Warehouse operators want a small autonomous robot that drives inspection rounds between shelves, carrying scanners, cameras or a basket, and reports what it finds. People now walk these rounds at night. Staff set its routes on a touch display on the machine itself.

The operator owns the robots and repairs them in its own workshop. The battery, the running gear and whatever hears the beacons must come out with hand tools, without soldering or cutting.

The robot finds its place from ultrasonic beacons already fixed in the building, which talk by radio at 868/915 MHz. It must sense goods, feet and open edges, and return by itself to a charging dock that will be made to suit it. The floors are dry and dusty, with ramps and joints.

The maker is a small sheet-metal and electronics workshop. It cannot have moulds or press tools made for this product, and one or two people assemble each machine.

| Need | Target or limit |
|---|---|
| Yearly volume | 150 |
| Payload, centred on the mounting area | 10 kg |
| Payload mounting | holes at 30 mm pitch |
| Speed with payload | at least 2 km/h |
| Running time | 8 h |
| Recharge on the dock, robot switched on | at most 8 h |
| Turning on the spot | inside a 500 mm circle |
| Height | at most 250 mm |
| Mass without payload | at most 6 kg |
| Ramps | 1:12 |
| Floor joints and steps | 3 mm |
| Open edges | stops from full speed with every wheel still on the floor |
| Hand leaning on the top | 80 N |
| Protection | IP20 |

---

**What the loads come to**

At the limits, robot and payload weigh 16 kg, or 157 N. A 1:12 ramp takes 157/12 = 13 N, and rolling at 2% another 3 N. The other hard cases are the ramp's foot, where the floor is hollow, an open edge, and a hand on the top.

**1. Two driven wheels on the middle line**

Two 85 mm wheels stand 242 mm apart on an axle under the middle of the body, with a caster 95 mm ahead and another 95 mm behind. The antennas are the farthest points from the turning centre, at 206 mm, so the robot turns in a 412 mm circle.
- An axle 95 mm further forward needs only one caster, but the same antennas then sweep about 570 mm.
- Four driven wheels at the casters' distance must scrub sideways in a turn, which takes 0.7 × 157 × 95/154 = 68 N of drive at the tyres. That also spoils the odometry.

**2. Keeping the tyres on the floor at a ramp's foot**

With two rigid casters, the front roller rises 81/12 = 6.8 mm when the axle is at the foot. The line between the rollers then lies 3.9 mm above the floor at the axle. The tyres give only about 1 mm, so they would spin.

The front caster therefore hangs on a 2 mm arm of S355 steel, hinged 122 mm to the side. Its spring gives 9.6 × (21.6 − 16) = 54 N at a 22.5 mm lever, so 10 N at the roller, and the arm's weight makes it about 11 N. In reverse the roller swings out to 109 mm and must rise 109/12 = 9.1 mm. The arm allows 9.7 mm before a rubber foot stops it.

A hand on an edge or corner can tip an empty robot, so a glide hangs near each corner, 12 mm above the floor. At a ramp's foot the floor comes 118/12 = 9.8 mm nearer to the front pair and, when the robot crosses it askew, up to 101/12 = 8.4 mm nearer to the rear pair. The tyres give 1 mm more. The dock must leave the glides room; finding it and making contact are to be tested once it is built.

**3. Motors and what carries the wheel**

Climbing needs 16 N, or 0.34 N m per wheel. A 37 mm, 12 V gearmotor of 50:1 gives 0.55 N m at 147 rpm, which is 2.35 km/h. A 3 A limit holds the peak to 1.1 N m, or 52 N at the floor for both.

With 10 kg on the deck the tyres carry 78 N, 39 N each, against 75 N allowed on the gearbox's two ball bearings. The 6 mm shaft bears 39 × 25/21 = 46 MPa at the boss. The motors lie tail to tail in a channel 17 mm below the base. Each is turned so that its gearbox sits 7 mm above the shaft, which leaves 3.5 mm over the bracket's foot.

The brackets are 3 mm thick. With payload and a hand above the wheel, one bears 119 × 30/45 = 79 MPa. In 2 mm it would bear 94 × 30/20 = 141 MPa under the hand on an empty robot.

**4. A folded steel tub with a top in two pieces**

Moulding is ruled out, so the shell is DC01 sheet: 1.5 mm for the base, 1.2 mm for walls and top. Walls and top in 2 mm would add about 0.14 m² × 0.8 mm × 7.85 = 0.9 kg and use nearly all the mass margin.

A single lid would lift the display and its leads at every battery change. Instead, a rear deck carries the payload and a front panel carries display, computer and upward camera. The panel's rear edge rests on a ledge under the deck. Its longest finger bears 80 × 18.9/14.25 = 106 MPa under the full hand load; DC01 yields at 140 MPa or more.

**5. Hearing the beacons and seeing the floor**

Microphones in the deck would be hidden by the payload, so they stand on goosenecks that bend when knocked. They are 269 mm apart: a 10 mm difference in range turns the heading by 2°. Each has a board of its own with an 868/915 MHz radio. Twelve infrared rangefinders look ahead, outward, aft and down. Those in the walls sit 80 to 90 mm up, so their view of feet is to be tested, and they must be lowered or tilted if they miss a shoe. A depth camera and a tracking camera sit behind the front wall. A phone serves as the display.

**6. Energy for a shift**

Electronics take 8.75 W with converter losses, the gauge 0.1 W and the drives a mean of 2.5 W: 11.35 W in all. A 65 Wh pack lasts 5.7 h; 100 Wh lasts 8.8 h. The pack lies across the rear under a steel guard, because payload screws come through the deck above it. The dock charger gives 3 A, or 34.5 W at 11.5 V. The robot takes 8.85 W of that. The phone runs on its own cell, and charging that takes 5/0.88 = 5.7 W. This leaves 20 W for the pack, which fills in about 5 h. A 2 A charger would leave 14 W for pack and phone together: 7 h for the pack alone, and perhaps over 8 h with a flat phone.

**7. Leads**

Two looms run round the battery in adhesive saddles; none crosses it. Leads to the front panel have loops that let it rise while plugged in. Plugs of different voltages on the power board are of different series.

**Making, at 150 a year**
- Shell, brackets, shelf, tray, guard: laser-cut and, where not flat, folded with an inside radius of one thickness. The tub is welded before powder coating; inner pieces are zinc plated.
- Deck and motor brackets: their nut holes lie close to the bends and are drilled after folding.
- Arches, cradle, carrier, clamps, guide cup, glides: printed in PETG, each with a flat face to lie on.
- Pivot block and sonar bezels: sintered PA12. Microphone heads, necks and caps: printed resin.
- Wheel hubs: turned from 12 mm brass hexagon.
- Gearmotors, wheels, casters, cameras, phone, computer and battery: bought.

**Assembly**
1. Press nuts and standoffs into the base, weld the walls, coat.
2. Screw the glides under the base. Fit cameras and contact blocks, then the sprung arm, guide cup and casters.
3. Fit sensors, lamps, sockets and switches to the walls and base.
4. Lower each drive in as one unit with its wheel; screw it from below and cover it with its arch.
5. Fit tray, shelf, boards and looms, then speakers and microphones.
6. Strap in the battery and screw on its guard.
7. Plug in the front panel and slide it on to the stalks.
8. Insert the deck nose first and drive its nine screws.

**Service**

The deck opens the way to battery and fuse. Casters come off from below. With deck and front panel off, a microphone leaves with its stalk, by four screws and one plug. A wheel is slower: the skirt covers its face, so its motor must first be freed and slid inward.

**Check against the brief**

| Target | Verdict |
|---|---|
| Payload 10 kg | Missed when backing down a 1:12 ramp: with the payload's centre 50 mm above the deck, the rear caster bears 83 + (98 × 150 + 50 × 65)/(12 × 81) = 101 N of its 98 N. On the level it bears 83 N in steady reverse, which leaves room to brake at less than 0.7 m/s². Both casters must be rated for 25 kg, enough for robot, payload and hand together: 157 + 80 = 237 N; their height and swing are to be checked |
| 30 mm pitch | Met, with 3.4 mm holes for M3 screws |
| 2 km/h | Met, 2.35 km/h; with the pack down to 9 V still about 144 rpm on the level, or 2.3 km/h |
| 8 h running | 8.8 h from estimated loads; to be tested, as is the phone's own cell. For 8 h the drives may take a mean of 100/8 − 8.85 = 3.65 W. Steady driving with payload takes 3 × 0.65 = 2 W at the floor; if motors and gears are less than 55% efficient there, the rounds need pauses or the pack must grow |
| 8 h recharge | To be tested: about 5 h by the sum, with the phone charging all the while. The last part of the charge, at falling current, takes longer; that and the charger's heat are to be tested |
| 500 mm circle | Met, 412 mm |
| 250 mm height | Met, 220 mm |
| 6 kg | Met: about 5.1 kg with the 100 Wh pack and the guard, which leaves 0.9 kg for the stronger casters and caster arm, hub bearings and added sensors |
| 1:12 ramp | Met for torque. In reverse the front arm has only 0.6 mm of travel to spare at the ramp's foot, to be tested with laden tyres. Missed for backing down with 10 kg, which overloads the rear caster |
| 3 mm step | To be tested: the laden rear roller needs 58 × 0.86 = 50 N of the 52 N; in reverse it needs a run-up. From rest in reverse the step is missed, at 83 × 0.86 = 71 N; larger rollers or a payload nearer the axle must be worked out |
| Open edges | Missed at full speed, and in reverse, where no sensor looks down |
| 80 N hand | Missed right above a wheel: 14 + 80 = 94 N on a gearbox rated for 75 N. Missed too at the rear edge, where the rear caster bears 11 + 80 × 140/109 = 114 N of its 98 N, or after reversing up to 50 + 80 = 130 N empty and 148 + 80 = 228 N with payload, and at the front edge after reversing, where the front caster bears 80 × 140/109 = 103 N of its 98 N. Each hub needs a bearing of its own, for 39 + 80 = 119 N with payload; its seat, in line with the gearbox's two bearings, has to be worked out. An empty robot can tilt by up to 14° at an edge or corner before a glide stops it; whether the operator accepts that is still to be asked. Bracket 79 MPa, ledge 106 MPa; the ledge's spot welds, the panel, the laden deck, the glides and the caster arm to be tested |
| IP20 | To be tested |
| Hand-tool repair | Met: screws, straps and plugs hold battery, drives, casters and microphones |
| 150 a year | Met as to tooling, without moulds or press tools. The hours of printing and assembly, for about three machines a week, have yet to be worked out |

**Weak spots**
- The floor sensors look 132 mm ahead of the axle and the front roller runs 81 mm ahead, which leaves 51 mm. Braking at 3 m/s² from 2.35 km/h takes 71 mm. The sensors must be tilted, as the shell ends at 142.5 mm, to look at least 81 + 71 = 152 mm ahead, plus their response travel, and a second pair must look down behind, with a reverse speed to match. Seats at that angle have to be worked out, and so have two more ports on the rangefinder board, whose twelve are all in use. The controller must hold the robot to 2.35 km/h, since on the level the motors come near their unloaded 200 rpm, or 3.2 km/h. Until the sensors are changed, the controller must slow the robot near mapped edges to about 1 km/h, which takes 13 mm, and not let it reverse toward them.
- A load centred more than 12 mm behind the grid's middle overloads the rear caster in reverse. Backing down a ramp does so even with a centred load, so the controller must take the robot down ramps nose first.
- Pressing the display with more than about 11 × 109/102 = 12 N lifts the rear roller of an empty robot, and the nose dips against the spring. How much firmer the spring can be before the tyres lose their grip has to be worked out.
- Hitting a sill that the roller cannot climb, at more than an estimated 0.35 m/s, can bend the caster arm. Full speed is 0.65 m/s, so the arm or its stop in the base must be made stronger before release.

The model that follows doesn't yet have the tilted and rear floor sensors, the stronger casters, the stronger caster arm or stop, the hub bearings or a cure for the 3 mm step from rest in reverse. I hold back its release for them.

design.py (build123d, millimetres) builds the pieces and their assembly, and ends with product, the parts list, where each made piece names the folder of its shop programs. Its other words: bodies: what moves as one, the first standing still; joins: how the copies of a body hold; joints: a tree, each at 0 in the pose drawn; stops: copies that meet at the end of a range; couples: gears, screws, belts and cables; rolls: how it runs on the floor; springs: their two ends; cables: drawn only; order: each copy with the way it comes from, and how far; show: about six seconds of the product at work; along: threaded on before the wire is fixed; in_place: wound, tied or threaded where it sits; carries: the load of its use; yearly: how many are made in a year; spec: the ratings, loads, sizes and flows of such a product; turn: leaves its place by turning; drives: what moves each axis; tools: tool points with their payload; unit: two parts of one bought reducer or screw. Part 1 of 4:

FILE: design.py
"""Low differential-drive inspection robot with ultrasonic positioning. The nose points to -x, the left side is -y."""
import math

from build123d import *


UP = (Align.CENTER, Align.CENTER, Align.MIN)
DOWN = (Align.CENTER, Align.CENTER, Align.MAX)
CUT = Mode.SUBTRACT
SIDES = (-1, 1)  # left, right

# Sheet and fastener holes
T = 1.2  # shell sheet; every bend has an inside radius of one thickness
T_BASE = 1.5  # the base, which carries the load to the wheels, and the front panel's ledge
T_HEAVY = 2  # caster arm and shims
T_BRACKET = 3  # motor brackets, which also bear a hand above the wheel
PCB = 1.6
M2_CLEAR, M3_CLEAR, M4_CLEAR = 2.4, 3.4, 4.5
CLINCH_HOLE = 4.2  # M3 self-clinching nuts and standoffs
PILOT_SMALL, PILOT_LARGE, PILOT_DEEP = 1.9, 2.5, 7.6  # for 2.2 and 2.9 thread-forming screws, 8 long
BASE_POST, SHELF_POST, BEACON_POST = 10, 6, 8  # clinch standoffs, from the sheet's far face
BLIND_THREAD = {10: 4, 12: 5}  # blind ones: depth of thread by length

# Shell
HALF = 142.5  # half the plan, over the wall
FACET, FACET_TURN = 26.5, 30  # two facets to a corner
FACET_IN = FACET * math.sin(math.radians(FACET_TURN))
FLAT = HALF - FACET_IN - FACET * math.cos(math.radians(FACET_TURN))  # half the length of a straight side
Z_BASE, Z_RIM = 40, 110
Z_FLOOR = Z_BASE + T_BASE
WELD_GAP, LID_GAP = 0.1, 0.4
CHANNEL_DEEP, CHANNEL_HALF, CHANNEL_SLOPE, CHANNEL_END = 17, 33, 54, 98
Z_CHANNEL = Z_BASE - CHANNEL_DEEP
NOTCH_HALF, SKIRT_HALF = 47, 50
SPARE_HOLES = [(131, s * 58) for s in SIDES]
GLIDES = [(x, s * y) for x, y in ((-118, 92), (130, 95)) for s in SIDES]
GLIDE_D, GLIDE_GAP = 12, 12  # the gap is to the floor, which comes up to 9.8 nearer at the foot of a 1:12 ramp

# Front panel
Z_PANEL = 105
Z_UNDER = Z_PANEL - T
RIB_X = -29.5  # front face of the cross rib
WINDOW_BACK, WINDOW_HALF, WINDOW_R = -63.5, 79, 7
SLOT_X, SLOT_Y, SLOT = -55, 53, (10.5, 62)  # over the two 40-pin headers
EYE_X, EYE_D = -41, 9  # upward camera
Z_PANEL_SCREW = 97.5  # black screws through the wall
FRONT_SCREW_Y = 96
RAIL_X, RAIL_PITCH, RAIL_SCREW_Y, RAIL = -54.5, 42, 133.5, (49, 12, 11)
CRADLE_SCREWS = [(x, s * 93) for x in (-129, -76) for s in SIDES]
CARRIER_SCREWS = [(-34, -93), (-34, 93), (-54.5, 17), (-54.5, 90)]
RAIL_SCREWS = [(RAIL_X + k * RAIL_PITCH / 2, s * RAIL_SCREW_Y) for s in SIDES for k in SIDES]
PHONE, PHONE_X = (78, 163, 8), -102
POWER_KEY, VOLUME_KEY, KEY_HIGH, KEY_PROUD = (-15, 12), (-42, 22), 2.2, 0.2  # y and length, in the phone's front edge
PHONE_EYE_Y, PHONE_EYE_D = -74.5, 3
PAD, PAD_SQUEEZED, CRADLE_FLOOR, CRADLE_HALF = 2, 1.4, 2.4, 100
Z_CRADLE = Z_UNDER - PHONE[2] - PAD_SQUEEZED - CRADLE_FLOOR
CARRIER, CARRIER_X, CARRIER_BOSS = (30, 196, 4), -45, 7
Z_HUNG = Z_UNDER - CARRIER[2] - CARRIER_BOSS  # top face of the boards that hang under the front panel
SMALL_BOARD, SMALL_BOARD_X = (30, 65), -44  # 65 x 30 computer format
HEADER_X, HEADER_HOLE_Y = -11.5, 29  # the computer's header lies between two holes of its 58 x 23 pattern
COMPUTER_HOLES = [(i * HEADER_X, k * HEADER_HOLE_Y) for i in (1, -1) for k in SIDES]
HEADER_WAY, HEADER_KEY = (7.6, 56.4), 1  # for a 2 x 20 IDC ribbon plug, 6.1 x 55.4; the room for its key lies aft, so it enters one way round
BRIDGE, BRIDGE_SCREW_Y, BRIDGE_PAD = (8, 91, 4), 41.5, 1.6
COMPUTER_EDGE, COMPUTER_PORTS = 15.5, {"hdmi": -20, "usb": 9, "supply": 21.5}  # Pi Zero layout: the card and pin 1 lie at -y, the ribbon socket at +y
USER_HOLES = [(x, k * 26) for x in (-1.5, 11) for k in SIDES]
EYE_HOLES = [(0, k * 10.5) for k in SIDES]
HEADER_PITCH, USER_HEADER = 2.54, (SLOT_X - SMALL_BOARD_X, -2.9)  # 2 x 20 ways; on the user board
OUTLET_WAY = (8.6, 6.2)  # for the three-way JST PH plug of the 12 V outlet, at the inner end of the left slot
LIGHT_BAR, LIGHT_AT = (3.8, 19, 6), (-49.2, 56)

# Deck
Z_DECK, Z_DECK_SCREW = 101, 106
Z_SEAT, SEAT_X, SEAT_WIDE = Z_DECK - T, 22, 3  # it rests on two ribs of each wheel arch and on the speaker holders
GRID, GRID_X, GRID_COUNT, GRID_HOLE = 30, 53, (4, 9), M3_CLEAR
DECK_SCREW_X, DECK_SCREW_Y, RIB_NUT_Y = (-22, 38, 98), (-98, 0, 98), (-60, 0, 60)
DECK_HOLES = [(-10, -128), (-10, 0), (-10, 128), (92, -127)]
PATTERN_HOLES = [(x, s * y) for x, y in ((54, 32), (54, 84), (117, 32), (117, 84), (114, 27), (114, 89)) for s in SIDES]
PATTERN_HOLES += [(40, 52), (120, 52), (62, 8), (66, 68), (33, 103), (62, 100), (24, -80)]  # for development boards
PATTERN_D, CABLE_SLOT_X, CABLE_SLOT = 2.7, 119, (17, 6)
LEDGE_BACK, LEDGE_FINGER, LEDGE_TIPS = -14, 38, [(-46, -SLOT_Y), (-36, 0), (-46, SLOT_Y)]  # its fingers reach under the front panel
DECK_TILT, DECK_SLIDE = 5, 18  # so the deck is tipped up and drawn aft before it lifts off

# Front wall
KEY_SLOT, Z_KEY_SLOT = (158, 4.5), 99.5  # reaches the phone's keys
DEPTH_CAMERA, Z_DEPTH, DEPTH_SCREWS = (90, 25, 25), 79, 45
DEPTH_EYES = [(32.5, 14), (11.5, 12.5), (-17.5, 14), (-32.5, 12.5)]  # y, opening
TRACK_CAMERA, Z_TRACK, TRACK_SCREWS = (108, 24.5, 12.5), 54, 50
TRACK_EYE_Y, TRACK_EYE_D = 32, 21
CAMERA_SETBACK = T + 0.5
TRACK_PORT_Y, ANGLED_PLUG = -47, (11, 17, 10)  # micro-B, its lead leaves upward
SONAR_Y, Z_SONAR, SONAR_HOLE, SONAR_FLANGE, SONAR_D = 85, 72, 19, 23, 16
LAMP_Y, Z_LAMP, LAMP_PITCH, LAMP_HOLE, LAMP_DEEP = 57.5, 71.5, 9, 6.5, 6.6
RANGE_WINDOW, RANGE_PITCH = (6.5, 4), 11.5
RANGE_FRONT_Y, RANGE_SIDE_X, RANGE_REAR_Y, Z_RANGE_LOW, Z_RANGE_HIGH = 58, -94, 54, 80, 90
RANGE_DOWN = (-132.5, 110.5)
SENSOR_BOARD, SENSOR_SHIFT = (18.5, 14), 3.5
SPACER, SPACER_PILOT, SPACER_HOLE = (4.35, 1), (2.8, 1.4), 3  # solder-in M2 nuts, which keep the board's copper off the steel

# Stalks
STALK_D, STALK_IN, STALK_RAKE, STALK_BEND = 5.5, 8.5, 3.5, 60
Z_STALK, Z_BEND, STALK_FREE, STALK_SLOT = 55, 106, 82, 7
COIL_PITCH, COIL_GROOVE = 2, 0.2  # the gooseneck's coils stand out under its sleeve
CLAMP_SCREW_OFF, CLAMP_SCREW_PITCH, Z_CLAMP, CLAMP_HIGH = 10.3, 21, 67.5, 31
CLAMP_LUG, CLAMP_BOLT_IN, CLAMP_SLIT, STALK_BORE, WIRE_WAY = 16, 16, 1.6, 2.8, 3.5
NECK_HIGH, NECK_SOCKET, HEAD_HIGH, HEAD_WAIST = 35.5, 20, 12, 2.5
HEAD_FOOT, HEAD_WIDE, HEAD_TOP, HEAD_CORNER = 13, 14, 10.5, 2.2
CAPSULE_D, CAPSULE_HIGH = 6, 2.2

# Side and rear wall
SPEAKER_X, Z_SPEAKER, SPEAKER = 80.5, 91, (28, 15, 4.5)
SOUND_HOLES = [(k * 10.8, 0) for k in (-1, 0, 1)] + [(i * 5.4, k * 5.1) for i in SIDES for k in SIDES]
SPEAKER_SCREWS = [(k * 8, -17) for k in SIDES]
Z_ANTENNA, SMA, SMA_HOLE, ANTENNA_OUT, ANTENNA_HIGH = 90, 6.35, 6.5, 22.5, 49  # SMA 1/4-36 bulkhead socket
Z_BUTTON, PANEL_HOLE = 60, 12.2
CONTROL_Y, Z_ROCKER, Z_RESET, Z_PILOT, ROCKER_CUT = -74, 54, 76, 90, (13, 19.2)
HDMI_Y, Z_HDMI, HDMI_CUT, HDMI_SCREWS = -98, 76, (6.5, 16), 27  # HDMI type A
CHARGE_Y, Z_CHARGE = 84, (69, 89)
Z_GAUGE, GAUGE_CUT = 79, (58.5, 28.5)
USB_PITCH, USB_COUNT, USB_SHELL = 12.4, 6, (5.7, 13.1)  # USB type A, upright
HUB_SCREWS, HUB_POST = [(118, s * 37.5) for s in SIDES], 18
PH, XH = (2, 3.9, 4.5, 6, 8), (2.5, 4.9, 5.75, 7, 9.8)  # JST sockets: pitch, length beyond the end pins, width, height, and height with the plug in
HUB_PORTS = [(XH, 2), (XH, 4)] + 6 * [(PH, 4)]  # series and ways of its own supply, the outer ports' supply and the six inner ports
HUB_PORT_BACK, HUB_PORT_PITCH = 17, 8  # they stand between the loom and the gauge
SOCKET_WALL, SOCKET_FLOOR, PLUG_GRIP = 0.6, 1.8, 0.04
Z_USB = Z_FLOOR + HUB_POST - 7.2

# Drives
TYRE_D, TYRE_WIDE, TRACK = 85, 38, 242
Z_AXLE = TYRE_D / 2
STUD_HIGH, STUD_ROWS, STUD_STEP, STUDS = 2, 9, 5.5, 22  # the rows lie 5.5 degrees apart across the crown
INSERT_D, INSERT_WIDE = 70, 28  # foam inside the tyre
RIM_SEAT, RIM_LIP, RIM_HALF, SPOKES = 28.5, 30.5, 18.5, 12
MOTOR_Y, RATIO = 90, 50  # gearbox face
GEARBOX_D, GEARBOX_LONG, CAN_D, CAN_LONG, SHAFT_OFF = 37, 24, 34.5, 31, 7
SHAFT_D, SHAFT_FLAT, SHAFT_LONG, SHAFT_INSIDE, FLAT_LONG, BOSS_D, BOSS_HIGH = 6, 5.5, 21, 16, 12, 12, 6
MOTOR_HOLES = [(15.5 * math.cos(math.radians(a)), 15.5 * math.sin(math.radians(a)) - SHAFT_OFF) for a in range(30, 360, 60)]  # M3 on a 31 circle
MOTOR_SCREWS = [(x, y) for x, y in MOTOR_HOLES if abs(x) > BOSS_D / 2]
BRACKET_WIDE, BRACKET_BACK, BRACKET_SCREWS = 62, 39, [(i * 26, y) for i in SIDES for y in (45.5, 82.5)]
HUB_START, HUB_LONG, HUB_D, HUB_HEX, HUB_HEX_LONG = 7.5, 31, 12, 12, 8  # 12 mm wheel hexagon
HUB_BORE_DEEP = SHAFT_LONG - HUB_START  # the shaft's end stops on the bore's floor, which sets the track
HUB_TAP_DEEP, HUB_SET_Z, HUB_CHAMFER, WHEEL_WEB = 9, 3.5, 0.4, 3
SET_SCREWS, SET_LONG = ((0, SHAFT_FLAT - SHAFT_D / 2), (90, SHAFT_D / 2)), 4  # angle from the flat and radius of the tip
CAP_WALL, CAP_LAP, CAP_LONG = 1, 4, 15.5  # over the encoder
WASHER, LOCK_WASHER = 0.8, 0.9  # under the wheel's end screw
ARCH_WALL, ARCH_END, ARCH_SCREWS = 1.6, 139.5, [(i * 50.5, y) for i in SIDES for y in (104, 133.5)]

# Casters and dock fittings
CASTER_X, CASTER_PLATE, CASTER_HOLES = 95, (32, 38), (23, 30)
CASTER_HIGH, TRAIL, ROLLER_D, ROLLER_WIDE = 33, 14, 25, 13
SHIMS = 3
Z_CASTER = Z_BASE - SHIMS * T_HEAVY
ROLLER_DROP = CASTER_HIGH - ROLLER_D / 2
CASTER_SCREWS = [(i * CASTER_HOLES[0] / 2, k * CASTER_HOLES[1] / 2) for i in SIDES for k in SIDES]
ARM_LANE, ARM_RISE_Y, ARM_SLOPE, ARM_GAP = (-93, -81), 23, 50, 1  # the arm rises through the base and runs across over it
ARM_DRIFT = 2.5  # room fore and aft of the caster, which a sill pushes aside by the pivot's play until the arm bears on its slot
CASTER_WINDOW = (CASTER_PLATE[0] + 2 * ARM_DRIFT, CASTER_PLATE[1] + 3 * ARM_GAP)  # in base and cup
ARM_WAY_END, SHELF_WAY = 32, (15, 62)  # its slots in base and shelf, along y
PIVOT_X, PIVOT_Y, Z_PIVOT, PIVOT_D, PIVOT_REAM = -76, 122, 50.5, 4, 3.97  # an m6 dowel, pressed into both ears
ARM_ROOT, ARM_EAR, ARM_SWING = 16, 12, (-0.6, 4.5)  # width between the bends, length of the ears, and degrees down and up
Z_ARM = Z_FLOOR + ARM_GAP
SPRING_Y, SPRING_WIRE, SPRING_D, SPRING_COILS, SPRING_FITTED, SPRING_FREE = 99.5, 1.2, 8, 7, 16, 21.6  # 9.6 N/mm, 54 N as fitted
BLOCK_BOSS, BLOCK_ROOF, Z_BLOCK, BLOCK_POST = 9, 8, Z_FLOOR + 22.6, 12  # the pivot block
BLOCK_SCREWS = [(PIVOT_X + k * 16, 107) for k in SIDES]
BUMPER, BUMPER_Y = (10, 3), -13
CONTACT_X, CONTACT_Y, CONTACT_PITCH, CONTACT_DEEP, CONTACT_SEAT, CONTACT_AHEAD, CONTACT_LUG = -114, 54.5, 29.5, 9, 5.4, 11, 5
CONTACT_SCREWS = [(CONTACT_X, s * CONTACT_Y + k * CONTACT_PITCH / 2) for s in SIDES for k in SIDES]
CONTACT_RAMP, FINGER_PROUD = 4, 3  # the block's nose rides up the dock's pad, and the fingers stand below the block
GROMMET, GROMMET_LIP = (8, 5, 3), 1.5  # flange, hole and bore, for the dock leads
GROMMETS = [(CONTACT_X - CONTACT_AHEAD, s * CONTACT_Y) for s in SIDES]
CUP_NOSE, CUP_BACK, CUP_HALF, CUP_DEEP, CUP_EARS, CUP_SCREW = -141, -70, 32, 20, [(-77, s * 47.5) for s in SIDES], (-120, 0)
SWING_R, SWING_ASIDE, SWING_DEEP = 27.5, 2.5, 10  # room in the cup for the roller to swivel with the arm right up
LUG = 3  # under the screw heads of the cup

# Shelf, tray and boards
SHELF_X, SHELF, SHELF_SCREWS = -65, (84, 184), [(x, s * 75) for x in (-76, -52) for s in SIDES]
STOP_SCREWS = [(-101, s * 26.5) for s in SIDES]  # hold the shelf where the caster arm stops on it
Z_SHELF = Z_BASE + BASE_POST
BOARD_INSET = 4
SHELF_BOARDS = {"Power board": (-67, (78, 50)), "Odometry board": (0, (78, 76)), "Rangefinder board": (64, (78, 44))}  # y, size
TRAY_X, TRAY_FOOT, TRAY_LIP, TRAY_SCREWS = 74, SHELF_POST, 14, [(i * 12, s * 111) for i in SIDES for s in SIDES]
TRAY_FEET = TRAY_SCREWS + [(0, s * 30) for s in SIDES]  # the last two only stand on the base, under the battery
Z_TRAY = Z_FLOOR + TRAY_FOOT - T
BATTERY, BATTERY_PAD, STRAP, STRAP_Y = (58, 155, 34), 3, (20, 1.2), 62
BUFFER, BUFFER_SQUEEZED = (20, 9), 2.1  # foam between the pack and the tray's lips
TRAY_WAIST = BATTERY[0] / 2 + BUFFER_SQUEEZED - T
Z_BATTERY = Z_TRAY + T + BATTERY_PAD
SADDLE, SADDLE_WALL, SADDLE_FOOT, SADDLE_Y = (16, 14, 6), 1.2, (16, 19), 40  # its opening, high and deep, and the loop's width
Z_LOOM = 79.5  # the leads to the rear run round the battery at this height
TRAY_WALL = Z_LOOM + SADDLE_FOOT[1] / 2 - Z_TRAY  # the tabs and the rear lip, which carry saddles
Z_GUARD, GUARD_FRONT, GUARD_LIP, GUARD_EAR = Z_TRAY + TRAY_WALL, -33, 7, 10  # the guard lies on them; its front, from the tray's middle
GUARD_SCREWS, GUARD_POST, GUARD_STUD = [(-35, s * 79) for s in SIDES], 40, 6
BEACON, BEACON_X, BEACON_Y = (46, 42), 80, 109
SENSOR_PORTS = [(x, k * 18) for k in SIDES for x in (-25, -15, -5, 5, 15, 25)]
SOCKETS = {  # the middle of each keyed socket on its board
    "Power board": {"battery": (34, 9), "switch": (24.5, -19), "drives": (24, 19), "fast charge": (12.5, -19), "slow charge": (-15.5, -20.5), "dock": (-25, -20.5),
                    "lamp": (-6, -20), "gauge": (2.5, -20), "status": (14.5, 20), "outer ports": (2.7, 20), "thermistor": (-8, 19.5), "hub": (-16, 20), "computer": (-25, 20)},
    "Odometry board": {"supply": (34, 0), "motor 1": (34, -22), "motor 2": (34, 16), "encoder 1": (34.5, -12.5), "encoder 2": (34.5, 25.5),
                       "headlight 1": (-35, -22), "headlight 2": (-35, 22), "top light": (-35, 12), "status": (-20, -27),
                       "user": (-20, -34), "beacon 1": (-3, -34), "speaker 1": (8, -34), "button 1": (19.5, -33.5), "reset": (27, -33.5),
                       "usb": (-24, 34), "rangefinders": (-12.5, 34), "beacon 2": (0, 34), "speaker 2": (11, 34), "button 2": (20, 33.5)},
    "Rangefinder board": {"link": (-35, 0), "usb": (35, 0), **{f"sensor {n}": at for n, at in enumerate(SENSOR_PORTS, 1)}},
    "Beacon board": {"link": (-19.5, 0), "microphone": (-19.5, -9.2), "sonar": (-19.5, 9.2), "antenna": (19, 5)},
    "User board": {"link": (8, 0), "outlet": (-10, 28.5)},
    "Sensor board": {"link": (0, 7)},
    "Headlight board": {"link": (0, -8.5)},
}


def upright(x, y, z, heading):
    """A plane on the outside of the wall: z points out along the heading, y up."""
    a = math.radians(heading)
    return Plane((x, y, z), (-math.sin(a), math.cos(a), 0), (math.cos(a), math.sin(a), 0)).location


def front(y, z):
    return upright(-HALF, y, z, 180)


def rear(y, z):
    return upright(HALF, y, z, 0)


def side(s, x, z):
    return upright(x, s * HALF, z, s * 90)


def facet(k, s, z):
    """The middle of a facet on side s; k counts them from the front, 1 to 4."""
    far, near = HALF - FACET_IN / 2, (HALF - FACET_IN + FLAT) / 2
    x, y, heading = {1: (-far, near, 180 - FACET_TURN), 2: (-near, far, 90 + FACET_TURN), 3: (near, far, 90 - FACET_TURN), 4: (far, near, FACET_TURN)}[k]
    return upright(x, s * y, z, s * heading)


def plan(inset):
    """The twelve corners of the plan, so far inside the wall's outer face, counter-clockwise from the rear right."""
    half, flat = HALF - inset, FLAT - inset * math.tan(math.radians(FACET_TURN / 2))
    mid = HALF - FACET_IN - inset / math.cos(math.radians(FACET_TURN / 2)) / math.sqrt(2)
    corner = [(half, flat), (mid, mid), (flat, half)]
    return corner + [(-y, x) for x, y in corner] + [(-x, -y) for x, y in corner] + [(y, -x) for x, y in corner]


def corner_holes(size):
    return [(i * (size[0] / 2 - BOARD_INSET), k * (size[1] / 2 - BOARD_INSET)) for i in SIDES for k in SIDES]


FLIP = Rot(180, 0, 0)
WALL_SENSORS = [p for s in SIDES for p in (front(s * RANGE_FRONT_Y, Z_RANGE_LOW), facet(1, s, Z_RANGE_LOW), facet(2, s, Z_RANGE_HIGH),
                                           side(s, RANGE_SIDE_X, Z_RANGE_HIGH), rear(s * RANGE_REAR_Y, Z_RANGE_HIGH) * Rot(0, 0, 180))]  # the rear ones hang down, clear of the deck
DOWN_SENSORS = [Pos(RANGE_DOWN[0], s * RANGE_DOWN[1], Z_BASE) * Rot(0, 0, 90 - s * FACET_TURN) * FLIP for s in SIDES]
SENSORS = WALL_SENSORS + DOWN_SENSORS
SENSOR_SEATS = [p * Pos(0, 0, -t - SPACER[1] - PCB) for places, t in ((WALL_SENSORS, T), (DOWN_SENSORS, T_BASE)) for p in places]
SENSOR_SCREWS = [p * Pos(k * RANGE_PITCH / 2, 0) for p in SENSORS for k in SIDES]
SONARS = [front(s * SONAR_Y, Z_SONAR) for s in SIDES]
HEADLIGHTS = [front(s * LAMP_Y, Z_LAMP) for s in SIDES]
LAMPS = [p * Pos(k * LAMP_PITCH, 0) for p in HEADLIGHTS for k in (-1, 0, 1)]
PILOT, ROCKER_AT = rear(CONTROL_Y, Z_PILOT), rear(CONTROL_Y, Z_ROCKER) * Rot(0, 0, 90)
SPEAKERS = [side(s, SPEAKER_X, Z_SPEAKER) for s in SIDES]
ANTENNAS = [facet(4, s, Z_ANTENNA) for s in SIDES]
BUTTONS = [facet(4, s, Z_BUTTON) for s in SIDES] + [rear(CONTROL_Y, Z_RESET)]
CHARGE_SOCKETS = [rear(CHARGE_Y, z) for z in Z_CHARGE]
HDMI_HOLES = [rear(HDMI_Y, Z_HDMI + k * HDMI_SCREWS / 2) for k in SIDES]
PANEL_WALL_SCREWS = [side(s, RAIL_X + k * RAIL_PITCH / 2, Z_PANEL_SCREW) for s in SIDES for k in SIDES] + [front(s * FRONT_SCREW_Y, Z_PANEL_SCREW) for s in SIDES]
DECK_SCREWS = [side(s, x, Z_DECK_SCREW) for s in SIDES for x in DECK_SCREW_X] + [rear(y, Z_DECK_SCREW) for y in DECK_SCREW_Y]
DECK_NUTS = [p * Pos(0, 0, -2 * T - LID_GAP) * FLIP for p in DECK_SCREWS] + [upright(RIB_X + T, y, Z_DECK_SCREW, 0) for y in RIB_NUT_Y]
CLAMPS = [upright(-FLAT, s * HALF, Z_CLAMP, s * (90 + FACET_TURN / 2)) for s in SIDES]
CLAMP_SCREWS = [Rot(0, i * FACET_TURN / 2, 0) * Pos(i * CLAMP_SCREW_OFF, k * CLAMP_SCREW_PITCH / 2) for i in SIDES for k in SIDES]
STALKS = [Pos(v.X, v.Y, Z_STALK) for v in ((p * Pos(0, 0, -STALK_IN)).position for p in CLAMPS)]
STALK_TIP = Pos(STALK_BEND, 0, Z_BEND - Z_STALK) * Rot(0, STALK_RAKE, 0) * Pos(-STALK_BEND, 0, STALK_FREE)
NECKS = [p * STALK_TIP * Pos(0, 0, -NECK_SOCKET) for p in STALKS]
HEADS = [p * Pos(0, 0, NECK_HIGH) for p in NECKS]
HEAD_LEAN = math.degrees(math.atan2((HEAD_WIDE - HEAD_TOP) / 2, HEAD_HIGH - HEAD_WAIST))
CAPSULES = [Rot(0, 0, a) * Pos((HEAD_WIDE + HEAD_TOP) / 4, 0, (HEAD_HIGH + HEAD_WAIST) / 2) * Rot(0, 90 - HEAD_LEAN, 0) for a in range(0, 360, 90)]
TURNS = [Rot(0, 0, 180), Rot(0, 0, 0)]  # the right drive's pieces, turned to the left and as they are
DRIVES = [t * Pos(0, MOTOR_Y, Z_AXLE) * Rot(-90, 0, 0) for t in TURNS]
WHEELS = [p * Pos(0, 0, TRACK / 2 - MOTOR_Y) for p in DRIVES]
HUB_END = MOTOR_Y + HUB_START + HUB_LONG - TRACK / 2  # from the wheel's middle plane
CASTERS = [Pos(k * CASTER_X, 0, Z_CASTER) for k in SIDES]
FRONT_BOLTS, REAR_BOLTS = ([(k * CASTER_X + x, y) for x, y in CASTER_SCREWS] for k in SIDES)
PIVOT = Pos(PIVOT_X, PIVOT_Y, Z_PIVOT) * Rot(0, 90, 0)
SPRING_SEAT = Pos(PIVOT_X, SPRING_Y, Z_ARM + T_HEAVY)
HUB_AT = Pos(HALF - T, 0, Z_FLOOR + HUB_POST)
HUB_SOCKETS = [Pos(-HUB_PORT_BACK, (n - (len(HUB_PORTS) - 1) / 2) * HUB_PORT_PITCH, PCB) for n in range(len(HUB_PORTS))]
CONTACTS = [Pos(CONTACT_X, s * CONTACT_Y, Z_BASE) for s in SIDES]
SHELF_POSTS = [(x, y + at) for at, size in SHELF_BOARDS.values() for x, y in corner_holes(size)]
BEACON_POSTS = [(BEACON_X - TRAY_X + x, s * BEACON_Y + y) for s in SIDES for x, y in corner_holes(BEACON)]
BOARD_AT = {name: Pos(SHELF_X, y, Z_SHELF + SHELF_POST) for name, (y, size) in SHELF_BOARDS.items()}
BEACONS = [Pos(BEACON_X, s * BEACON_Y, Z_TRAY + BEACON_POST) for s in SIDES]
Z_BUFFER = Z_TRAY + TRAY_LIP - BUFFER[1] / 2
BUFFERS = [upright(TRAY_X + i * (BATTERY[0] / 2 + BUFFER_SQUEEZED), k * BUFFER[0], Z_BUFFER, 90 + i * 90) for i in SIDES for k in SIDES]
BUFFERS += [upright(TRAY_X, s * (BATTERY[1] / 2 + BUFFER_SQUEEZED), Z_BUFFER, -s * 90) for s in SIDES]
COMPUTER, USER, EYE = Pos(SMALL_BOARD_X, SLOT_Y, Z_HUNG - PCB), Pos(SMALL_BOARD_X, -SLOT_Y, Z_HUNG - PCB), Pos(EYE_X, 0, Z_HUNG - PCB)
HUNG_SCREWS = [p * Pos(x, y) for p, holes in ((COMPUTER, COMPUTER_HOLES[2:]), (USER, USER_HOLES), (EYE, EYE_HOLES)) for x, y in holes]
HEADER_AT = COMPUTER * Pos(HEADER_X, 0)
BRIDGE_AT = HEADER_AT * Pos(0, 0, -BRIDGE_PAD - BRIDGE[2])
BRIDGE_SCREWS = [BRIDGE_AT * Pos(-0.5, k * BRIDGE_SCREW_Y) for k in SIDES]
DEPTH_AT, TRACK_AT = front(0, Z_DEPTH) * Pos(0, 0, -CAMERA_SETBACK), front(0, Z_TRACK) * Pos(0, 0, -CAMERA_SETBACK)
TRACK_PORT = TRACK_AT * Pos(-TRACK_PORT_Y, 0, -TRACK_CAMERA[2])
CAMERA_SCREWS = [p * Pos(k * pitch / 2, 0, -size[2] - T) * FLIP for p, pitch, size in ((DEPTH_AT, DEPTH_SCREWS, DEPTH_CAMERA), (TRACK_AT, TRACK_SCREWS, TRACK_CAMERA)) for k in SIDES]
SADDLES = [upright(0, s * (CHANNEL_END + 0.5), Z_LOOM, -s * 90) for s in SIDES]  # on the arches, the tray's tabs and rear lip, and the camera bracket
SADDLES += [upright(TRAY_X, s * (BATTERY[1] / 2 + BUFFER_SQUEEZED + T), Z_LOOM, s * 90) for s in SIDES]
SADDLES += [upright(TRAY_X + TRAY_WAIST + 2 * T, s * SADDLE_Y, Z_LOOM, 0) for s in SIDES] + [DEPTH_AT * Pos(0, -2, -DEPTH_CAMERA[2] - T) * FLIP]


# ---------------------------------------------------------------- Sheet metal

def bent_section(path, t):
    """The section of a bent sheet whose middle line follows the path."""
    with BuildSketch() as section:
        with BuildLine():
            FilletPolyline(*path, radius=1.5 * t)
        trace(line_width=t)
    return section.sketch


def flange(length, height, t=T):
    """A flange turned up from an edge that lies along y; the bend starts at x = 0, the sheet's underside is z = 0."""
    with BuildPart() as part:
        with BuildSketch(Plane.XZ):
            with Locations((0, 2 * t)):
                Circle(2 * t)
                Circle(t, mode=CUT)
            Rectangle(2 * t, 2 * t, align=(Align.MIN, Align.MIN), mode=Mode.INTERSECT)
            with Locations((t, 2 * t)):
                Rectangle(t, height - 2 * t, align=(Align.MIN, Align.MIN))
        extrude(amount=length / 2, both=True)
    return part.part


def arm_way(start, end):
    """The slot through which the caster arm swings, between two values of y."""
    with BuildSketch() as way:
        with Locations((sum(ARM_LANE) / 2, (start + end) / 2)):
            RectangleRounded(ARM_LANE[1] - ARM_LANE[0] + 2 * ARM_GAP, end - start, ARM_GAP)
    return way.sketch


def make_base():
    top = CHANNEL_HALF + CHANNEL_DEEP / math.tan(math.radians(CHANNEL_SLOPE))
    shift = T_BASE / 2 * math.tan(math.radians(CHANNEL_SLOPE / 2))
    half = [(CHANNEL_HALF - shift, Z_CHANNEL + T_BASE / 2), (top - shift, Z_BASE + T_BASE / 2), (HALF, Z_BASE + T_BASE / 2)]
    with BuildPart() as base:
        extrude(Plane.XZ * bent_section([(-x, z) for x, z in half[::-1]] + half, T_BASE), amount=HALF, both=True)
        with BuildSketch() as outline:
            Polygon(*plan(T + WELD_GAP), align=None)
            fillet(outline.vertices(), 2 * T)
            with Locations(*[(0, s * (HALF + CHANNEL_END) / 2) for s in SIDES]):
                Rectangle(2 * NOTCH_HALF, HALF - CHANNEL_END, mode=CUT)
        extrude(amount=Z_RIM, mode=Mode.INTERSECT)
        with BuildSketch():
            with Locations(*REAR_BOLTS, *CUP_EARS, *SHELF_SCREWS, *STOP_SCREWS, *BLOCK_SCREWS):
                Circle(CLINCH_HOLE / 2)
            with Locations((-CASTER_X, 0)):  # the front caster rises through this window
                RectangleRounded(*CASTER_WINDOW, ARM_GAP)
            add(arm_way(0, ARM_WAY_END))
            with Locations(*[(x, s * y) for x, y in BRACKET_SCREWS for s in SIDES], *[(TRAY_X + x, y) for x, y in TRAY_SCREWS],
                           *HUB_SCREWS, *CONTACT_SCREWS, CUP_SCREW, *SPARE_HOLES, *GLIDES):
                Circle(M3_CLEAR / 2)
            with Locations(*[(x, s * y) for x, y in ARCH_SCREWS for s in SIDES]):
                Circle(M2_CLEAR / 2)
            with Locations(*GROMMETS):
                Circle(GROMMET[1] / 2)
        extrude(amount=Z_RIM, mode=CUT)
        with Locations(*DOWN_SENSORS):
            Box(*RANGE_WINDOW, 4 * T, mode=CUT)
            with GridLocations(RANGE_PITCH, 0, 2, 1):
                Cylinder(M2_CLEAR / 2, 4 * T, mode=CUT)
    return base.part


def wall_half(s):
    """Half the wall band: an end, one side with its skirt, and a facet beyond each. The halves meet at the front right and the rear left corner."""
    path = [Vector(s * x, -s * y) for x, y in plan(T / 2)[1:8]]
    short = T / 2 * math.tan(math.radians(FACET_TURN / 2)) + WELD_GAP / 2
    path[0] += (path[1] - path[0]).normalized() * short
    path[-1] += (path[-2] - path[-1]).normalized() * short
    rounds = {
        M2_CLEAR: SENSOR_SCREWS[:2 * len(WALL_SENSORS)] + [p * q for p in CLAMPS for q in CLAMP_SCREWS],
        2.8: [p * Pos(x, y) for p in SPEAKERS for x, y in SOUND_HOLES],
        M3_CLEAR: PANEL_WALL_SCREWS + DECK_SCREWS + HDMI_HOLES,
        M4_CLEAR: [p * Pos(x, y) for p in SPEAKERS for x, y in SPEAKER_SCREWS],
        PANEL_HOLE: BUTTONS + CHARGE_SOCKETS,
        SONAR_HOLE: SONARS,
        TRACK_EYE_D: [front(k * TRACK_EYE_Y, Z_TRACK) for k in SIDES],
    }
    rounds = [*rounds.items(), (LAMP_HOLE, LAMPS + [PILOT]), (SMA_HOLE, ANTENNAS), *[(d, [front(y, Z_DEPTH)]) for y, d in DEPTH_EYES]]
    windows = [(RANGE_WINDOW, WALL_SENSORS), (KEY_SLOT, [front(0, Z_KEY_SLOT)]), (GAUGE_CUT, [rear(0, Z_GAUGE)]),
               (ROCKER_CUT, [rear(CONTROL_Y, Z_ROCKER)]), (HDMI_CUT, [rear(HDMI_Y, Z_HDMI)]),
               ((USB_SHELL[0] + 1, USB_SHELL[1] + 1), [rear((k - (USB_COUNT - 1) / 2) * USB_PITCH, Z_USB) for k in range(USB_COUNT)])]
    with BuildPart() as wall:
        extrude(Plane.XY.offset(Z_BASE) * bent_section(path, T), amount=Z_RIM - Z_BASE, dir=(0, 0, 1))
        with BuildSketch(side(-s, 0, Z_BASE)) as skirt:
            Polygon((-SKIRT_HALF, 0), (-CHANNEL_HALF, -CHANNEL_DEEP), (CHANNEL_HALF, -CHANNEL_DEEP), (SKIRT_HALF, 0), align=None)
            fillet(skirt.vertices().group_by(Axis.Y)[0], 3)
        extrude(amount=-T)
        for d, places in rounds:
            with Locations(*places):
                Cylinder(d / 2, 4 * T, mode=CUT)
        for size, places in windows:
            with Locations(*places):
                Box(*size, 4 * T, mode=CUT)
    return wall.part


def make_front_wall():
    return wall_half(1)


def make_rear_wall():
    return wall_half(-1)


def make_front_panel():
    with BuildPart() as panel:
        with BuildSketch() as outline:
            Polygon(*plan(T + LID_GAP), align=None)
            fillet(outline.vertices(), 2 * T)
            with Locations((RIB_X - LID_GAP, 0)):
                Rectangle(2 * HALF, 2 * HALF, align=(Align.MIN, Align.CENTER), mode=CUT)
            with Locations((WINDOW_BACK, 0)):
                RectangleRounded(HALF, 2 * WINDOW_HALF, WINDOW_R, align=(Align.MAX, Align.CENTER), mode=CUT)
            with Locations(*[(SLOT_X, s * SLOT_Y) for s in SIDES]):
                RectangleRounded(*SLOT, 1.5, mode=CUT)
            with Locations((EYE_X, 0)):
                Circle(EYE_D / 2, mode=CUT)
            with Locations(*CRADLE_SCREWS, *CARRIER_SCREWS, *RAIL_SCREWS):
                Circle(M2_CLEAR / 2, mode=CUT)
            with Locations(*[(p.position.X + STALK_SLOT / 2, p.position.Y) for p in STALKS]):  # open to the front, so that the panel slides off the stalks
                RectangleRounded(2 * FACET, STALK_SLOT, STALK_SLOT / 2 - 0.1, align=(Align.MAX, Align.CENTER), mode=CUT)
            fillet([v for v in outline.vertices() if v.X < -FLAT - STALK_D / 2 and abs(abs(v.Y) - STALKS[1].position.Y) < STALK_SLOT / 2 + 0.1], 0.8)
        extrude(amount=T)
    return panel.part


def make_deck():
    """A shallow tray; its front flange is the cross rib."""
    edge, nose, end = HALF - 3 * T - LID_GAP, RIB_X + 2 * T, FLAT - 1.5
    under, high = Z_SEAT, Z_RIM - Z_SEAT
    with BuildPart() as deck:
        with BuildSketch(Plane.XY.offset(under)):
            Polygon(*plan(T + 2 * LID_GAP), align=None)
            with Locations((nose, 0)):
                Rectangle(edge - nose, 2 * edge, align=(Align.MIN, Align.CENTER), mode=Mode.INTERSECT)
            with Locations((GRID_X, 0)), GridLocations(GRID, GRID, *GRID_COUNT):
                Circle(GRID_HOLE / 2, mode=CUT)
            with Locations(*DECK_HOLES):
                Circle(M3_CLEAR / 2, mode=CUT)
            with Locations(*PATTERN_HOLES):
                Circle(PATTERN_D / 2, mode=CUT)
            with Locations((CABLE_SLOT_X, 0)):
                RectangleRounded(*CABLE_SLOT, 1.5, mode=CUT)
        extrude(amount=T)
        with Locations(*[Location(((nose + end) / 2, s * edge, under), (0, 0, s * 90)) for s in SIDES]):
            add(flange(end - nose, high))
        with Locations((edge, 0, under)):
            add(flange(2 * end, high))
        with Locations(Location((nose, 0, under), (0, 0, 180))):
            add(flange(2 * edge, high))
        with Locations(*DECK_NUTS):
            Cylinder(CLINCH_HOLE / 2, 4 * T, mode=CUT)
    return deck.part


def make_panel_ledge():
    """Spot-welded under the deck's front edge. The board carrier, and with it the front panel's rear edge, rests on its three fingers."""
    with BuildPart() as ledge:
        with BuildSketch() as outline:
            with Locations((LEDGE_BACK, 0)):
                Rectangle(LEDGE_BACK - RIB_X, 2 * SLOT_Y + LEDGE_FINGER, align=(Align.MAX, Align.CENTER))
            for x, y in LEDGE_TIPS:
                with Locations((x, y)):
                    Rectangle(LEDGE_BACK - x, LEDGE_FINGER, align=(Align.MIN, Align.CENTER))
            fillet(outline.vertices(), 2)
        extrude(amount=T_BASE)
    return ledge.part


def make_motor_bracket():
    """The right-hand one in place; the left one is the same piece, turned about."""
    foot, mid = Z_CHANNEL + T_BASE + T_BRACKET / 2, MOTOR_Y + T_BRACKET / 2
    middle, crown = Z_AXLE + SHAFT_OFF, GEARBOX_D / 2 + 2
    edge = [(BRACKET_WIDE / 2, 0), (BRACKET_WIDE / 2, Z_BASE - 4), (crown, Z_SHELF - 4), (crown - 4, middle + crown - 3)]  # narrow enough to slide past the shelf
    with BuildPart() as bracket:
        extrude(Plane.YZ * bent_section([(BRACKET_BACK, foot), (mid, foot), (mid, middle + crown)], T_BRACKET), amount=BRACKET_WIDE / 2, both=True)
        with BuildSketch(Plane.XZ) as outline:
            Polygon(*edge, *[(-x, z) for x, z in edge[::-1]], align=None)
            fillet([v for v in outline.vertices() if v.Y > Z_BASE], 6)
        extrude(amount=-HALF, mode=Mode.INTERSECT)
        with Locations(*[(x, y, foot) for x, y in BRACKET_SCREWS]):
            Cylinder(CLINCH_HOLE / 2, 2 * T_BRACKET, mode=CUT)
        with BuildSketch(DRIVES[1]):
            Circle(BOSS_D / 2 + 0.15)
            with Locations(*MOTOR_SCREWS):
                Circle(M3_CLEAR / 2)
        extrude(amount=T_BRACKET, mode=CUT)
    return bracket.part


def make_camera_bracket():
    """A stepped upright that carries both cameras; the screws of the dock fittings hold its foot."""
    low, high = (-HALF + CAMERA_SETBACK + size[2] + T / 2 for size in (TRACK_CAMERA, DEPTH_CAMERA))
    foot, step, heel = Z_FLOOR + T / 2, Z_DEPTH - DEPTH_CAMERA[1] / 2 - 0.5 - T / 2, -CASTER_X - CASTER_WINDOW[0] / 2
    wide = TRACK_SCREWS + 14
    with BuildPart() as bracket:
        extrude(Plane.XZ * bent_section([(heel, foot), (low, foot), (low, step), (high, step), (high, Z_DEPTH + 8)], T), amount=wide / 2, both=True)
        with BuildSketch(Plane.XY.offset(Z_FLOOR)):
            with Locations(*[(CONTACT_X - 0.5, s * (CONTACT_Y - 3)) for s in SIDES]):
                RectangleRounded(12, CONTACT_PITCH + 18, 2)
        extrude(amount=T)
        with Locations(*[(x, y, foot) for x, y in (*CONTACT_SCREWS, CUP_SCREW)]):
            Cylinder(CLINCH_HOLE / 2, 2 * T, mode=CUT)
        with Locations(*CAMERA_SCREWS):
            Cylinder(M3_CLEAR / 2, 4 * T, mode=CUT)
    return bracket.part


def make_board_shelf():
    with BuildPart() as shelf:
        with BuildSketch():
            RectangleRounded(*SHELF, 4)
            with Locations(*SHELF_POSTS):
                Circle(CLINCH_HOLE / 2, mode=CUT)
            with Locations(*[(x - SHELF_X, y) for x, y in SHELF_SCREWS + STOP_SCREWS]):
                Circle(M3_CLEAR / 2, mode=CUT)
            with Locations((-SHELF_X, 0)):
                add(arm_way(*SHELF_WAY), mode=CUT)
            for x, y, size in ((11, 0, (34, 56)), (0, -53, (56, 30)), (11, 53, (34, 30))):  # air under the boards
                with Locations((x, y)):
                    RectangleRounded(*size, 4, mode=CUT)
        extrude(amount=T)
    return shelf.part


def make_battery_tray():
    """Two lips and two lanced tabs locate the battery; its ends carry the beacon boards, and two ears the guard's standoffs."""
    root, tab, lip, lance = BATTERY[1] / 2 + BUFFER_SQUEEZED + 2 * T, BUFFER[0], 2 * STRAP_Y - STRAP[0] - 6, TRAY_WALL + 4
    with BuildPart() as tray:
        with BuildSketch():
            Rectangle(BATTERY[0] - 1.4, 2 * BEACON_Y - BEACON[1] + 4)
            Rectangle(2 * TRAY_WAIST, lip)
            with Locations(*[(BEACON_X - TRAY_X, s * BEACON_Y) for s in SIDES]):
                RectangleRounded(BEACON[0] + 4, BEACON[1] + 4, 3)
            for s in SIDES:
                with Locations((0, s * (root + 1.5 - lance / 2))):
                    Rectangle(tab + 3, lance, mode=CUT)
                with Locations((0, s * (root + 1))):
                    Rectangle(tab, 2)
            with Locations(*[(x + 3, y) for x, y in GUARD_SCREWS]):
                RectangleRounded(18, 12, 3)
            with Locations(*BEACON_POSTS, *TRAY_FEET, *GUARD_SCREWS):
                Circle(CLINCH_HOLE / 2, mode=CUT)
            RectangleRounded(40, 44, 4, mode=CUT)
        extrude(amount=T)
        for turn, high in ((0, TRAY_WALL), (180, TRAY_LIP)):
            with Locations(Rot(0, 0, turn) * Pos(TRAY_WAIST, 0)):
                add(flange(lip, high))
        with Locations(*[Location((0, s * root, 0), (0, 0, -s * 90)) for s in SIDES]):
            add(flange(tab, TRAY_WALL))
        fillet(tray.edges().group_by(Axis.Z)[-1].filter_by(lambda edge: edge.length < 2 * T), 3)
    return tray.part


def make_battery_guard():
    """A steel roof over the whole pack: a screw that is too long for the deck stops on it, 11 below the deck's top and 4.5 above the cells."""
    nose, back, half = GUARD_FRONT + 2 * T, TRAY_WAIST + 2 * T, GUARD_SCREWS[1][1] + GUARD_EAR / 2
    lip = 2 * (half - GUARD_EAR - 2)
    with BuildPart() as guard:
        with BuildSketch() as outline:
            with Locations((nose, 0)):
                Rectangle(back - nose, 2 * half, align=(Align.MIN, Align.CENTER))
                with GridLocations(0, lip + 2, 1, 2):
                    SlotOverall(6, 2, mode=CUT)  # bend reliefs
            fillet(outline.vertices().group_by(Axis.X)[-1], 4)
            with Locations(*[(x + GUARD_EAR / 2, y) for x, y in GUARD_SCREWS]):
                SlotCenterToCenter(GUARD_EAR, GUARD_EAR)
            with Locations(*GUARD_SCREWS):
                Circle(M3_CLEAR / 2, mode=CUT)
        extrude(amount=T)
        with Locations(Location((nose, 0, T), (0, 180, 0))):
            add(flange(lip, GUARD_LIP))
        fillet(guard.edges().group_by(Axis.Z)[0].filter_by(Axis.X), 2)
    return guard.part

def make_caster_arm():
    """A pad for the front caster, a joggle up through the base, and a dog-leg round the shelf's standoff to two ears at the right wall."""
    (near, far), (fore, aft) = ARM_LANE, (k * CASTER_PLATE[0] / 2 - CASTER_X for k in SIDES)
    side, end, low, high = CASTER_PLATE[1] / 2, PIVOT_Y + ARM_EAR / 2, Z_CASTER + T_HEAVY / 2, Z_ARM + T_HEAVY / 2
    root = [PIVOT_X + k * ARM_ROOT / 2 for k in SIDES]
    path = [(-side, low), (ARM_RISE_Y, low), (ARM_RISE_Y + (high - low) / math.tan(math.radians(ARM_SLOPE)), high), (end, high)]
    with BuildPart() as arm:
        extrude(Plane.YZ * bent_section(path, T_HEAVY), amount=HALF, both=True)
        with BuildSketch() as outline:
            Polygon((fore, -side), (aft, -side), (aft, side - 2), (far, side + 1), (far, 79), (root[1], 88), (root[1], end), (root[0], end),
                    (root[0], 104), (near - 5, 86), (near, SHELF_WAY[1]), (near, side), (fore, side), align=None)
            fillet([v for v in outline.vertices() if v.Y < end], 2)
            with Locations(*FRONT_BOLTS, (PIVOT_X, SPRING_Y)):
                Circle(CLINCH_HOLE / 2, mode=CUT)
        extrude(amount=Z_RIM, mode=Mode.INTERSECT)
        with Locations(*[Location((x, PIVOT_Y, Z_ARM), (0, 0, turn)) for x, turn in zip(root, (180, 0))]):
            add(flange(ARM_EAR, Z_PIVOT + BLOCK_BOSS / 2 - Z_ARM, T_HEAVY))
        fillet(arm.edges().group_by(Axis.Z)[-1].filter_by(Axis.X), 2)
        with Locations(PIVOT):
            Cylinder(PIVOT_REAM / 2, 2 * ARM_ROOT, mode=CUT)
    return arm.part


def make_caster_spring():
    return ring(SPRING_D, SPRING_D - 2 * SPRING_WIRE, 0, SPRING_FITTED)


def make_caster_shim():
    with BuildPart() as shim:
        with BuildSketch():
            RectangleRounded(*CASTER_PLATE, 3)
            Circle(8, mode=CUT)
            with Locations(*CASTER_SCREWS):
                Circle(M3_CLEAR / 2, mode=CUT)
        extrude(amount=T_HEAVY)
    return shim.part


def pad(length, width, thickness):
    with BuildPart() as foam:
        with BuildSketch():
            RectangleRounded(length, width, 3)
        extrude(amount=thickness)
    return foam.part


def make_phone_pad():
    return pad(PHONE[0] - 8, PHONE[1] - 12, PAD)


def make_battery_pad():
    return pad(BATTERY[0] - 3, BATTERY[1] - 3, BATTERY_PAD)


def make_battery_buffer():
    return pad(*BUFFER, BATTERY_PAD)


# ---------------------------------------------------------------- Turned

def set_screw_at(angle, radius):
    """A place on a set screw's axis in the hub; z points outward."""
    return Rot(0, 0, angle) * Pos(0, radius, HUB_SET_Z) * Rot(-90, 0, 0)


def make_hub():
    """Bored H8 for the 6 mm D shaft, with an M4 end thread. One M3 set screw bears on the flat and a second a quarter turn on;
    together they hold about 2.5 N m, and both are reached from below between channel and tyre."""
    corner = HUB_HEX / math.sqrt(3)
    with BuildPart() as hub:
        with BuildSketch(Plane.XZ):
            Polygon((0, 0), (HUB_D / 2 - HUB_CHAMFER, 0), (HUB_D / 2, HUB_CHAMFER), (HUB_D / 2, HUB_LONG - HUB_HEX_LONG), (corner + 0.2, HUB_LONG - HUB_HEX_LONG),
                    (corner + 0.2, HUB_LONG - 1.4), (corner - 1.2, HUB_LONG), (0, HUB_LONG), align=None)
        revolve(axis=Axis.Z)
        with BuildSketch():
            RegularPolygon(HUB_HEX / 2, 6, major_radius=False)
        extrude(amount=HUB_LONG, mode=Mode.INTERSECT)
        with BuildSketch(Plane.XZ):
            Polygon((0, 0), (SHAFT_D / 2 + HUB_CHAMFER, 0), (SHAFT_D / 2, HUB_CHAMFER), (SHAFT_D / 2, HUB_BORE_DEEP),
                    (1.65, HUB_BORE_DEEP), (1.65, HUB_LONG - HUB_TAP_DEEP), (2, HUB_LONG - HUB_TAP_DEEP), (2, HUB_LONG), (0, HUB_LONG), align=None)
        revolve(axis=Axis.Z, mode=CUT)
        with Locations(*[set_screw_at(angle, 0) for angle, tip in SET_SCREWS]):
            Cylinder(1.5, HUB_D, align=UP, mode=CUT)
    return hub.part


# ---------------------------------------------------------------- Printed

def make_wheel_arch():
    """Closes the right wheel's notch toward the boards, and its two ribs seat the deck; the left one is the same piece, turned about."""
    foot_x, start = ARCH_SCREWS[-1][0], CHANNEL_END + 0.5
    with BuildPart() as arch:
        with BuildSketch(Plane.XZ.offset(-start)):
            with Locations((0, Z_AXLE)):
                Circle(NOTCH_HALF + ARCH_WALL)
            with Locations(*[(k * SEAT_X, Z_SEAT) for k in SIDES]):
                Rectangle(SEAT_WIDE, Z_SEAT - Z_AXLE, align=(Align.CENTER, Align.MAX))
            with Locations((0, Z_FLOOR)):
                RectangleRounded(2 * foot_x + 7, 18, 2)
                Rectangle(HALF, HALF, align=(Align.CENTER, Align.MAX), mode=CUT)
        extrude(amount=start - ARCH_END)
        with BuildSketch(Plane.XZ.offset(-start - ARCH_WALL)):
            with Locations((0, Z_AXLE)):
                Circle(NOTCH_HALF)
        extrude(amount=-HALF, mode=CUT)
        with Locations(DRIVES[1]):
            Cylinder(HUB_D / 2 + 2.5, HUB_LONG, align=UP, mode=CUT)
        with Locations(*[(x, y, Z_FLOOR) for x, y in ARCH_SCREWS]):
            Cylinder(PILOT_SMALL / 2, PILOT_DEEP, align=UP, mode=CUT)
    return arch.part


def make_pivot_block():
    """Bridges the caster arm's root on two legs and a heel; its boss takes the pivot pin, and a pocket in its roof the spring."""
    fore, heel, boss = SPRING_Y - SPRING_D / 2 - 2.5, (PIVOT_Y + ARM_EAR / 2 + ARM_GAP, 5), ARM_ROOT + 2 * T_HEAVY - 0.6
    with BuildPart() as block:
        with BuildSketch(Plane.XY.offset(Z_BLOCK)):
            with Locations((PIVOT_X, (fore + sum(heel)) / 2)):
                RectangleRounded(boss + 4, sum(heel) - fore, 2)
            with Locations((PIVOT_X, BLOCK_SCREWS[0][1])):
                SlotCenterToCenter(BLOCK_SCREWS[1][0] - BLOCK_SCREWS[0][0], BLOCK_BOSS)
        extrude(amount=-BLOCK_ROOF)
        with Locations(*from_above(BLOCK_SCREWS, Z_FLOOR)):
            Cylinder(BLOCK_BOSS / 2, Z_BLOCK - Z_FLOOR, align=UP)
            Cylinder(M3_CLEAR / 2, Z_BLOCK - Z_FLOOR, align=UP, mode=CUT)
            Cylinder(CLINCH_HOLE / 2 + 0.15, BLOCK_POST - T_BASE + 0.3, align=UP, mode=CUT)
        with Locations((PIVOT_X, heel[0], Z_FLOOR)):
            Box(boss, heel[1], Z_BLOCK - Z_FLOOR, align=(Align.CENTER, Align.MIN, Align.MIN))
        with Locations((PIVOT_X, PIVOT_Y, Z_PIVOT)):
            Box(boss, BLOCK_BOSS, Z_BLOCK - Z_PIVOT, align=UP)
        with Locations(PIVOT):
            Cylinder(BLOCK_BOSS / 2, boss)
            Cylinder(PIVOT_D / 2 + 0.15, boss, mode=CUT)
        chamfer(block.edges().filter_by(GeomType.CIRCLE).filter_by(lambda e: abs(e.radius - PIVOT_D / 2 - 0.15) < 0.01 and abs(e.arc_center.Y - PIVOT_Y) < 0.01), 0.4)
        with Locations(SPRING_SEAT):
            Cylinder(SPRING_D / 2 + 0.4, SPRING_FITTED, align=UP, mode=CUT)
    return block.part


def make_phone_cradle():
    nose, back, high = -HALF + T, CARRIER_X - CARRIER[0] / 2 - 0.3, Z_UNDER - Z_CRADLE
    with BuildPart() as cradle:
        with Locations(((nose + back) / 2, 0)):
            Box(back - nose, 2 * CRADLE_HALF, high, align=UP)
        fillet(cradle.edges().filter_by(Axis.Z), 2)
        with Locations((PHONE_X - 1, 0, CRADLE_FLOOR)):
            Box(PHONE[0] + 2.6, PHONE[1] + 0.6, high, align=UP, mode=CUT)
        with Locations((PHONE_X, 0, CRADLE_FLOOR)):
            Box(40, 2 * CRADLE_HALF, high, align=UP, mode=CUT)  # way for the phone's plug
        with BuildSketch():
            with Locations((PHONE_X, 0)), GridLocations(0, 48, 1, 3):
                RectangleRounded(44, 34, 6)
        extrude(amount=CRADLE_FLOOR, mode=CUT)
        with Locations(*[(x, y, high) for x, y in CRADLE_SCREWS]):
            Cylinder(PILOT_SMALL / 2, PILOT_DEEP, align=DOWN, mode=CUT)
        with Locations(*[front(s * FRONT_SCREW_Y, Z_PANEL_SCREW - Z_CRADLE) for s in SIDES]):
            Cylinder(PILOT_LARGE / 2, 10.5, align=DOWN, mode=CUT)
    return cradle.part


def make_board_carrier():
    """Lies between the front panel and the deck's ledge; computer, user board and upward camera hang on its bosses, and its pockets shroud and key both headers.
    The two bosses at the ends of the computer's header are cut back for the ribbon plug, and take no screws."""
    bosses = [(p.position.X, p.position.Y) for p in HUNG_SCREWS + BRIDGE_SCREWS]
    header, user, outlet = (p.position for p in (HEADER_AT, USER * Pos(*USER_HEADER), USER * Pos(*SOCKETS["User board"]["outlet"])))
    with BuildPart() as carrier:
        with BuildSketch():
            with Locations((CARRIER_X, 0)):
                RectangleRounded(*CARRIER[:2], 3)
            with Locations((outlet.X, outlet.Y - 0.8)):
                Rectangle(*OUTLET_WAY, mode=CUT)
            with Locations(LIGHT_AT):
                Rectangle(LIGHT_BAR[0] + 0.4, LIGHT_BAR[1] + 0.2, mode=CUT)
            with Locations((EYE_X, 0)):
                Circle(EYE_D / 2, mode=CUT)
        extrude(amount=-CARRIER[2])
        with Locations(*[(x, y, -CARRIER[2]) for x, y in bosses + CARRIER_SCREWS + [(header.X, header.Y + k * HEADER_HOLE_Y) for k in SIDES]]):
            Cylinder(2.4, CARRIER_BOSS, align=DOWN)
        with Locations(*[(at.X + HEADER_KEY / 2, at.Y) for at in (header, user)]):
            Box(*HEADER_WAY, CARRIER[2] + CARRIER_BOSS, align=DOWN, mode=CUT)
        with Locations(*[(x, y, -CARRIER[2] - CARRIER_BOSS) for x, y in bosses]):
            Cylinder(PILOT_SMALL / 2, PILOT_DEEP, align=UP, mode=CUT)
        with Locations(*CARRIER_SCREWS):
            Cylinder(PILOT_SMALL / 2, PILOT_DEEP, align=DOWN, mode=CUT)
    return carrier.part


def make_header_bridge():
    """Clamps the computer's header edge from below and takes the push of the ribbon plug; two pegs enter the board's holes."""
    ends = [(p.position - BRIDGE_AT.position) for p in BRIDGE_SCREWS]
    with BuildPart() as bridge:
        with BuildSketch():
            RectangleRounded(*BRIDGE[:2], 2)
        extrude(amount=BRIDGE[2])
        with GridLocations(0, 2 * HEADER_HOLE_Y, 1, 2):
            Cylinder(2.8, BRIDGE[2] + BRIDGE_PAD, align=UP)
            with Locations((0, 0, BRIDGE[2] + BRIDGE_PAD)):
                Cone(1.2, 1, PCB - 0.4, align=UP)
        with Locations(*ends):
            Cylinder(3, BRIDGE[2] + BRIDGE_PAD + PCB, align=UP)
            Cylinder(M2_CLEAR / 2, BRIDGE[2] + BRIDGE_PAD + PCB, align=UP, mode=CUT)
    return bridge.part


def make_panel_rail():
    """Its origin lies on the wall's outside, level with the two screws."""
    top = Z_UNDER - Z_PANEL_SCREW
    with BuildPart() as rail:
        with Locations((0, top, -T)):
            Box(RAIL[0], RAIL[2], RAIL[1], align=(Align.CENTER, Align.MAX, Align.MAX))
        with Locations((0, top, -T - RAIL[1])):
            Box(RAIL_PITCH - 10, RAIL[2], RAIL[1] - 3, align=(Align.CENTER, Align.MAX, Align.MIN), mode=CUT)
        with Locations(*[(k * RAIL_PITCH / 2, 0, -T) for k in SIDES]):
            Cylinder(PILOT_LARGE / 2, PILOT_DEEP, align=DOWN, mode=CUT)
        with Locations(*[Location((k * RAIL_PITCH / 2, top, RAIL_SCREW_Y - HALF), (90, 0, 0)) for k in SIDES]):
            Cylinder(PILOT_SMALL / 2, PILOT_DEEP, align=UP, mode=CUT)
    return rail.part
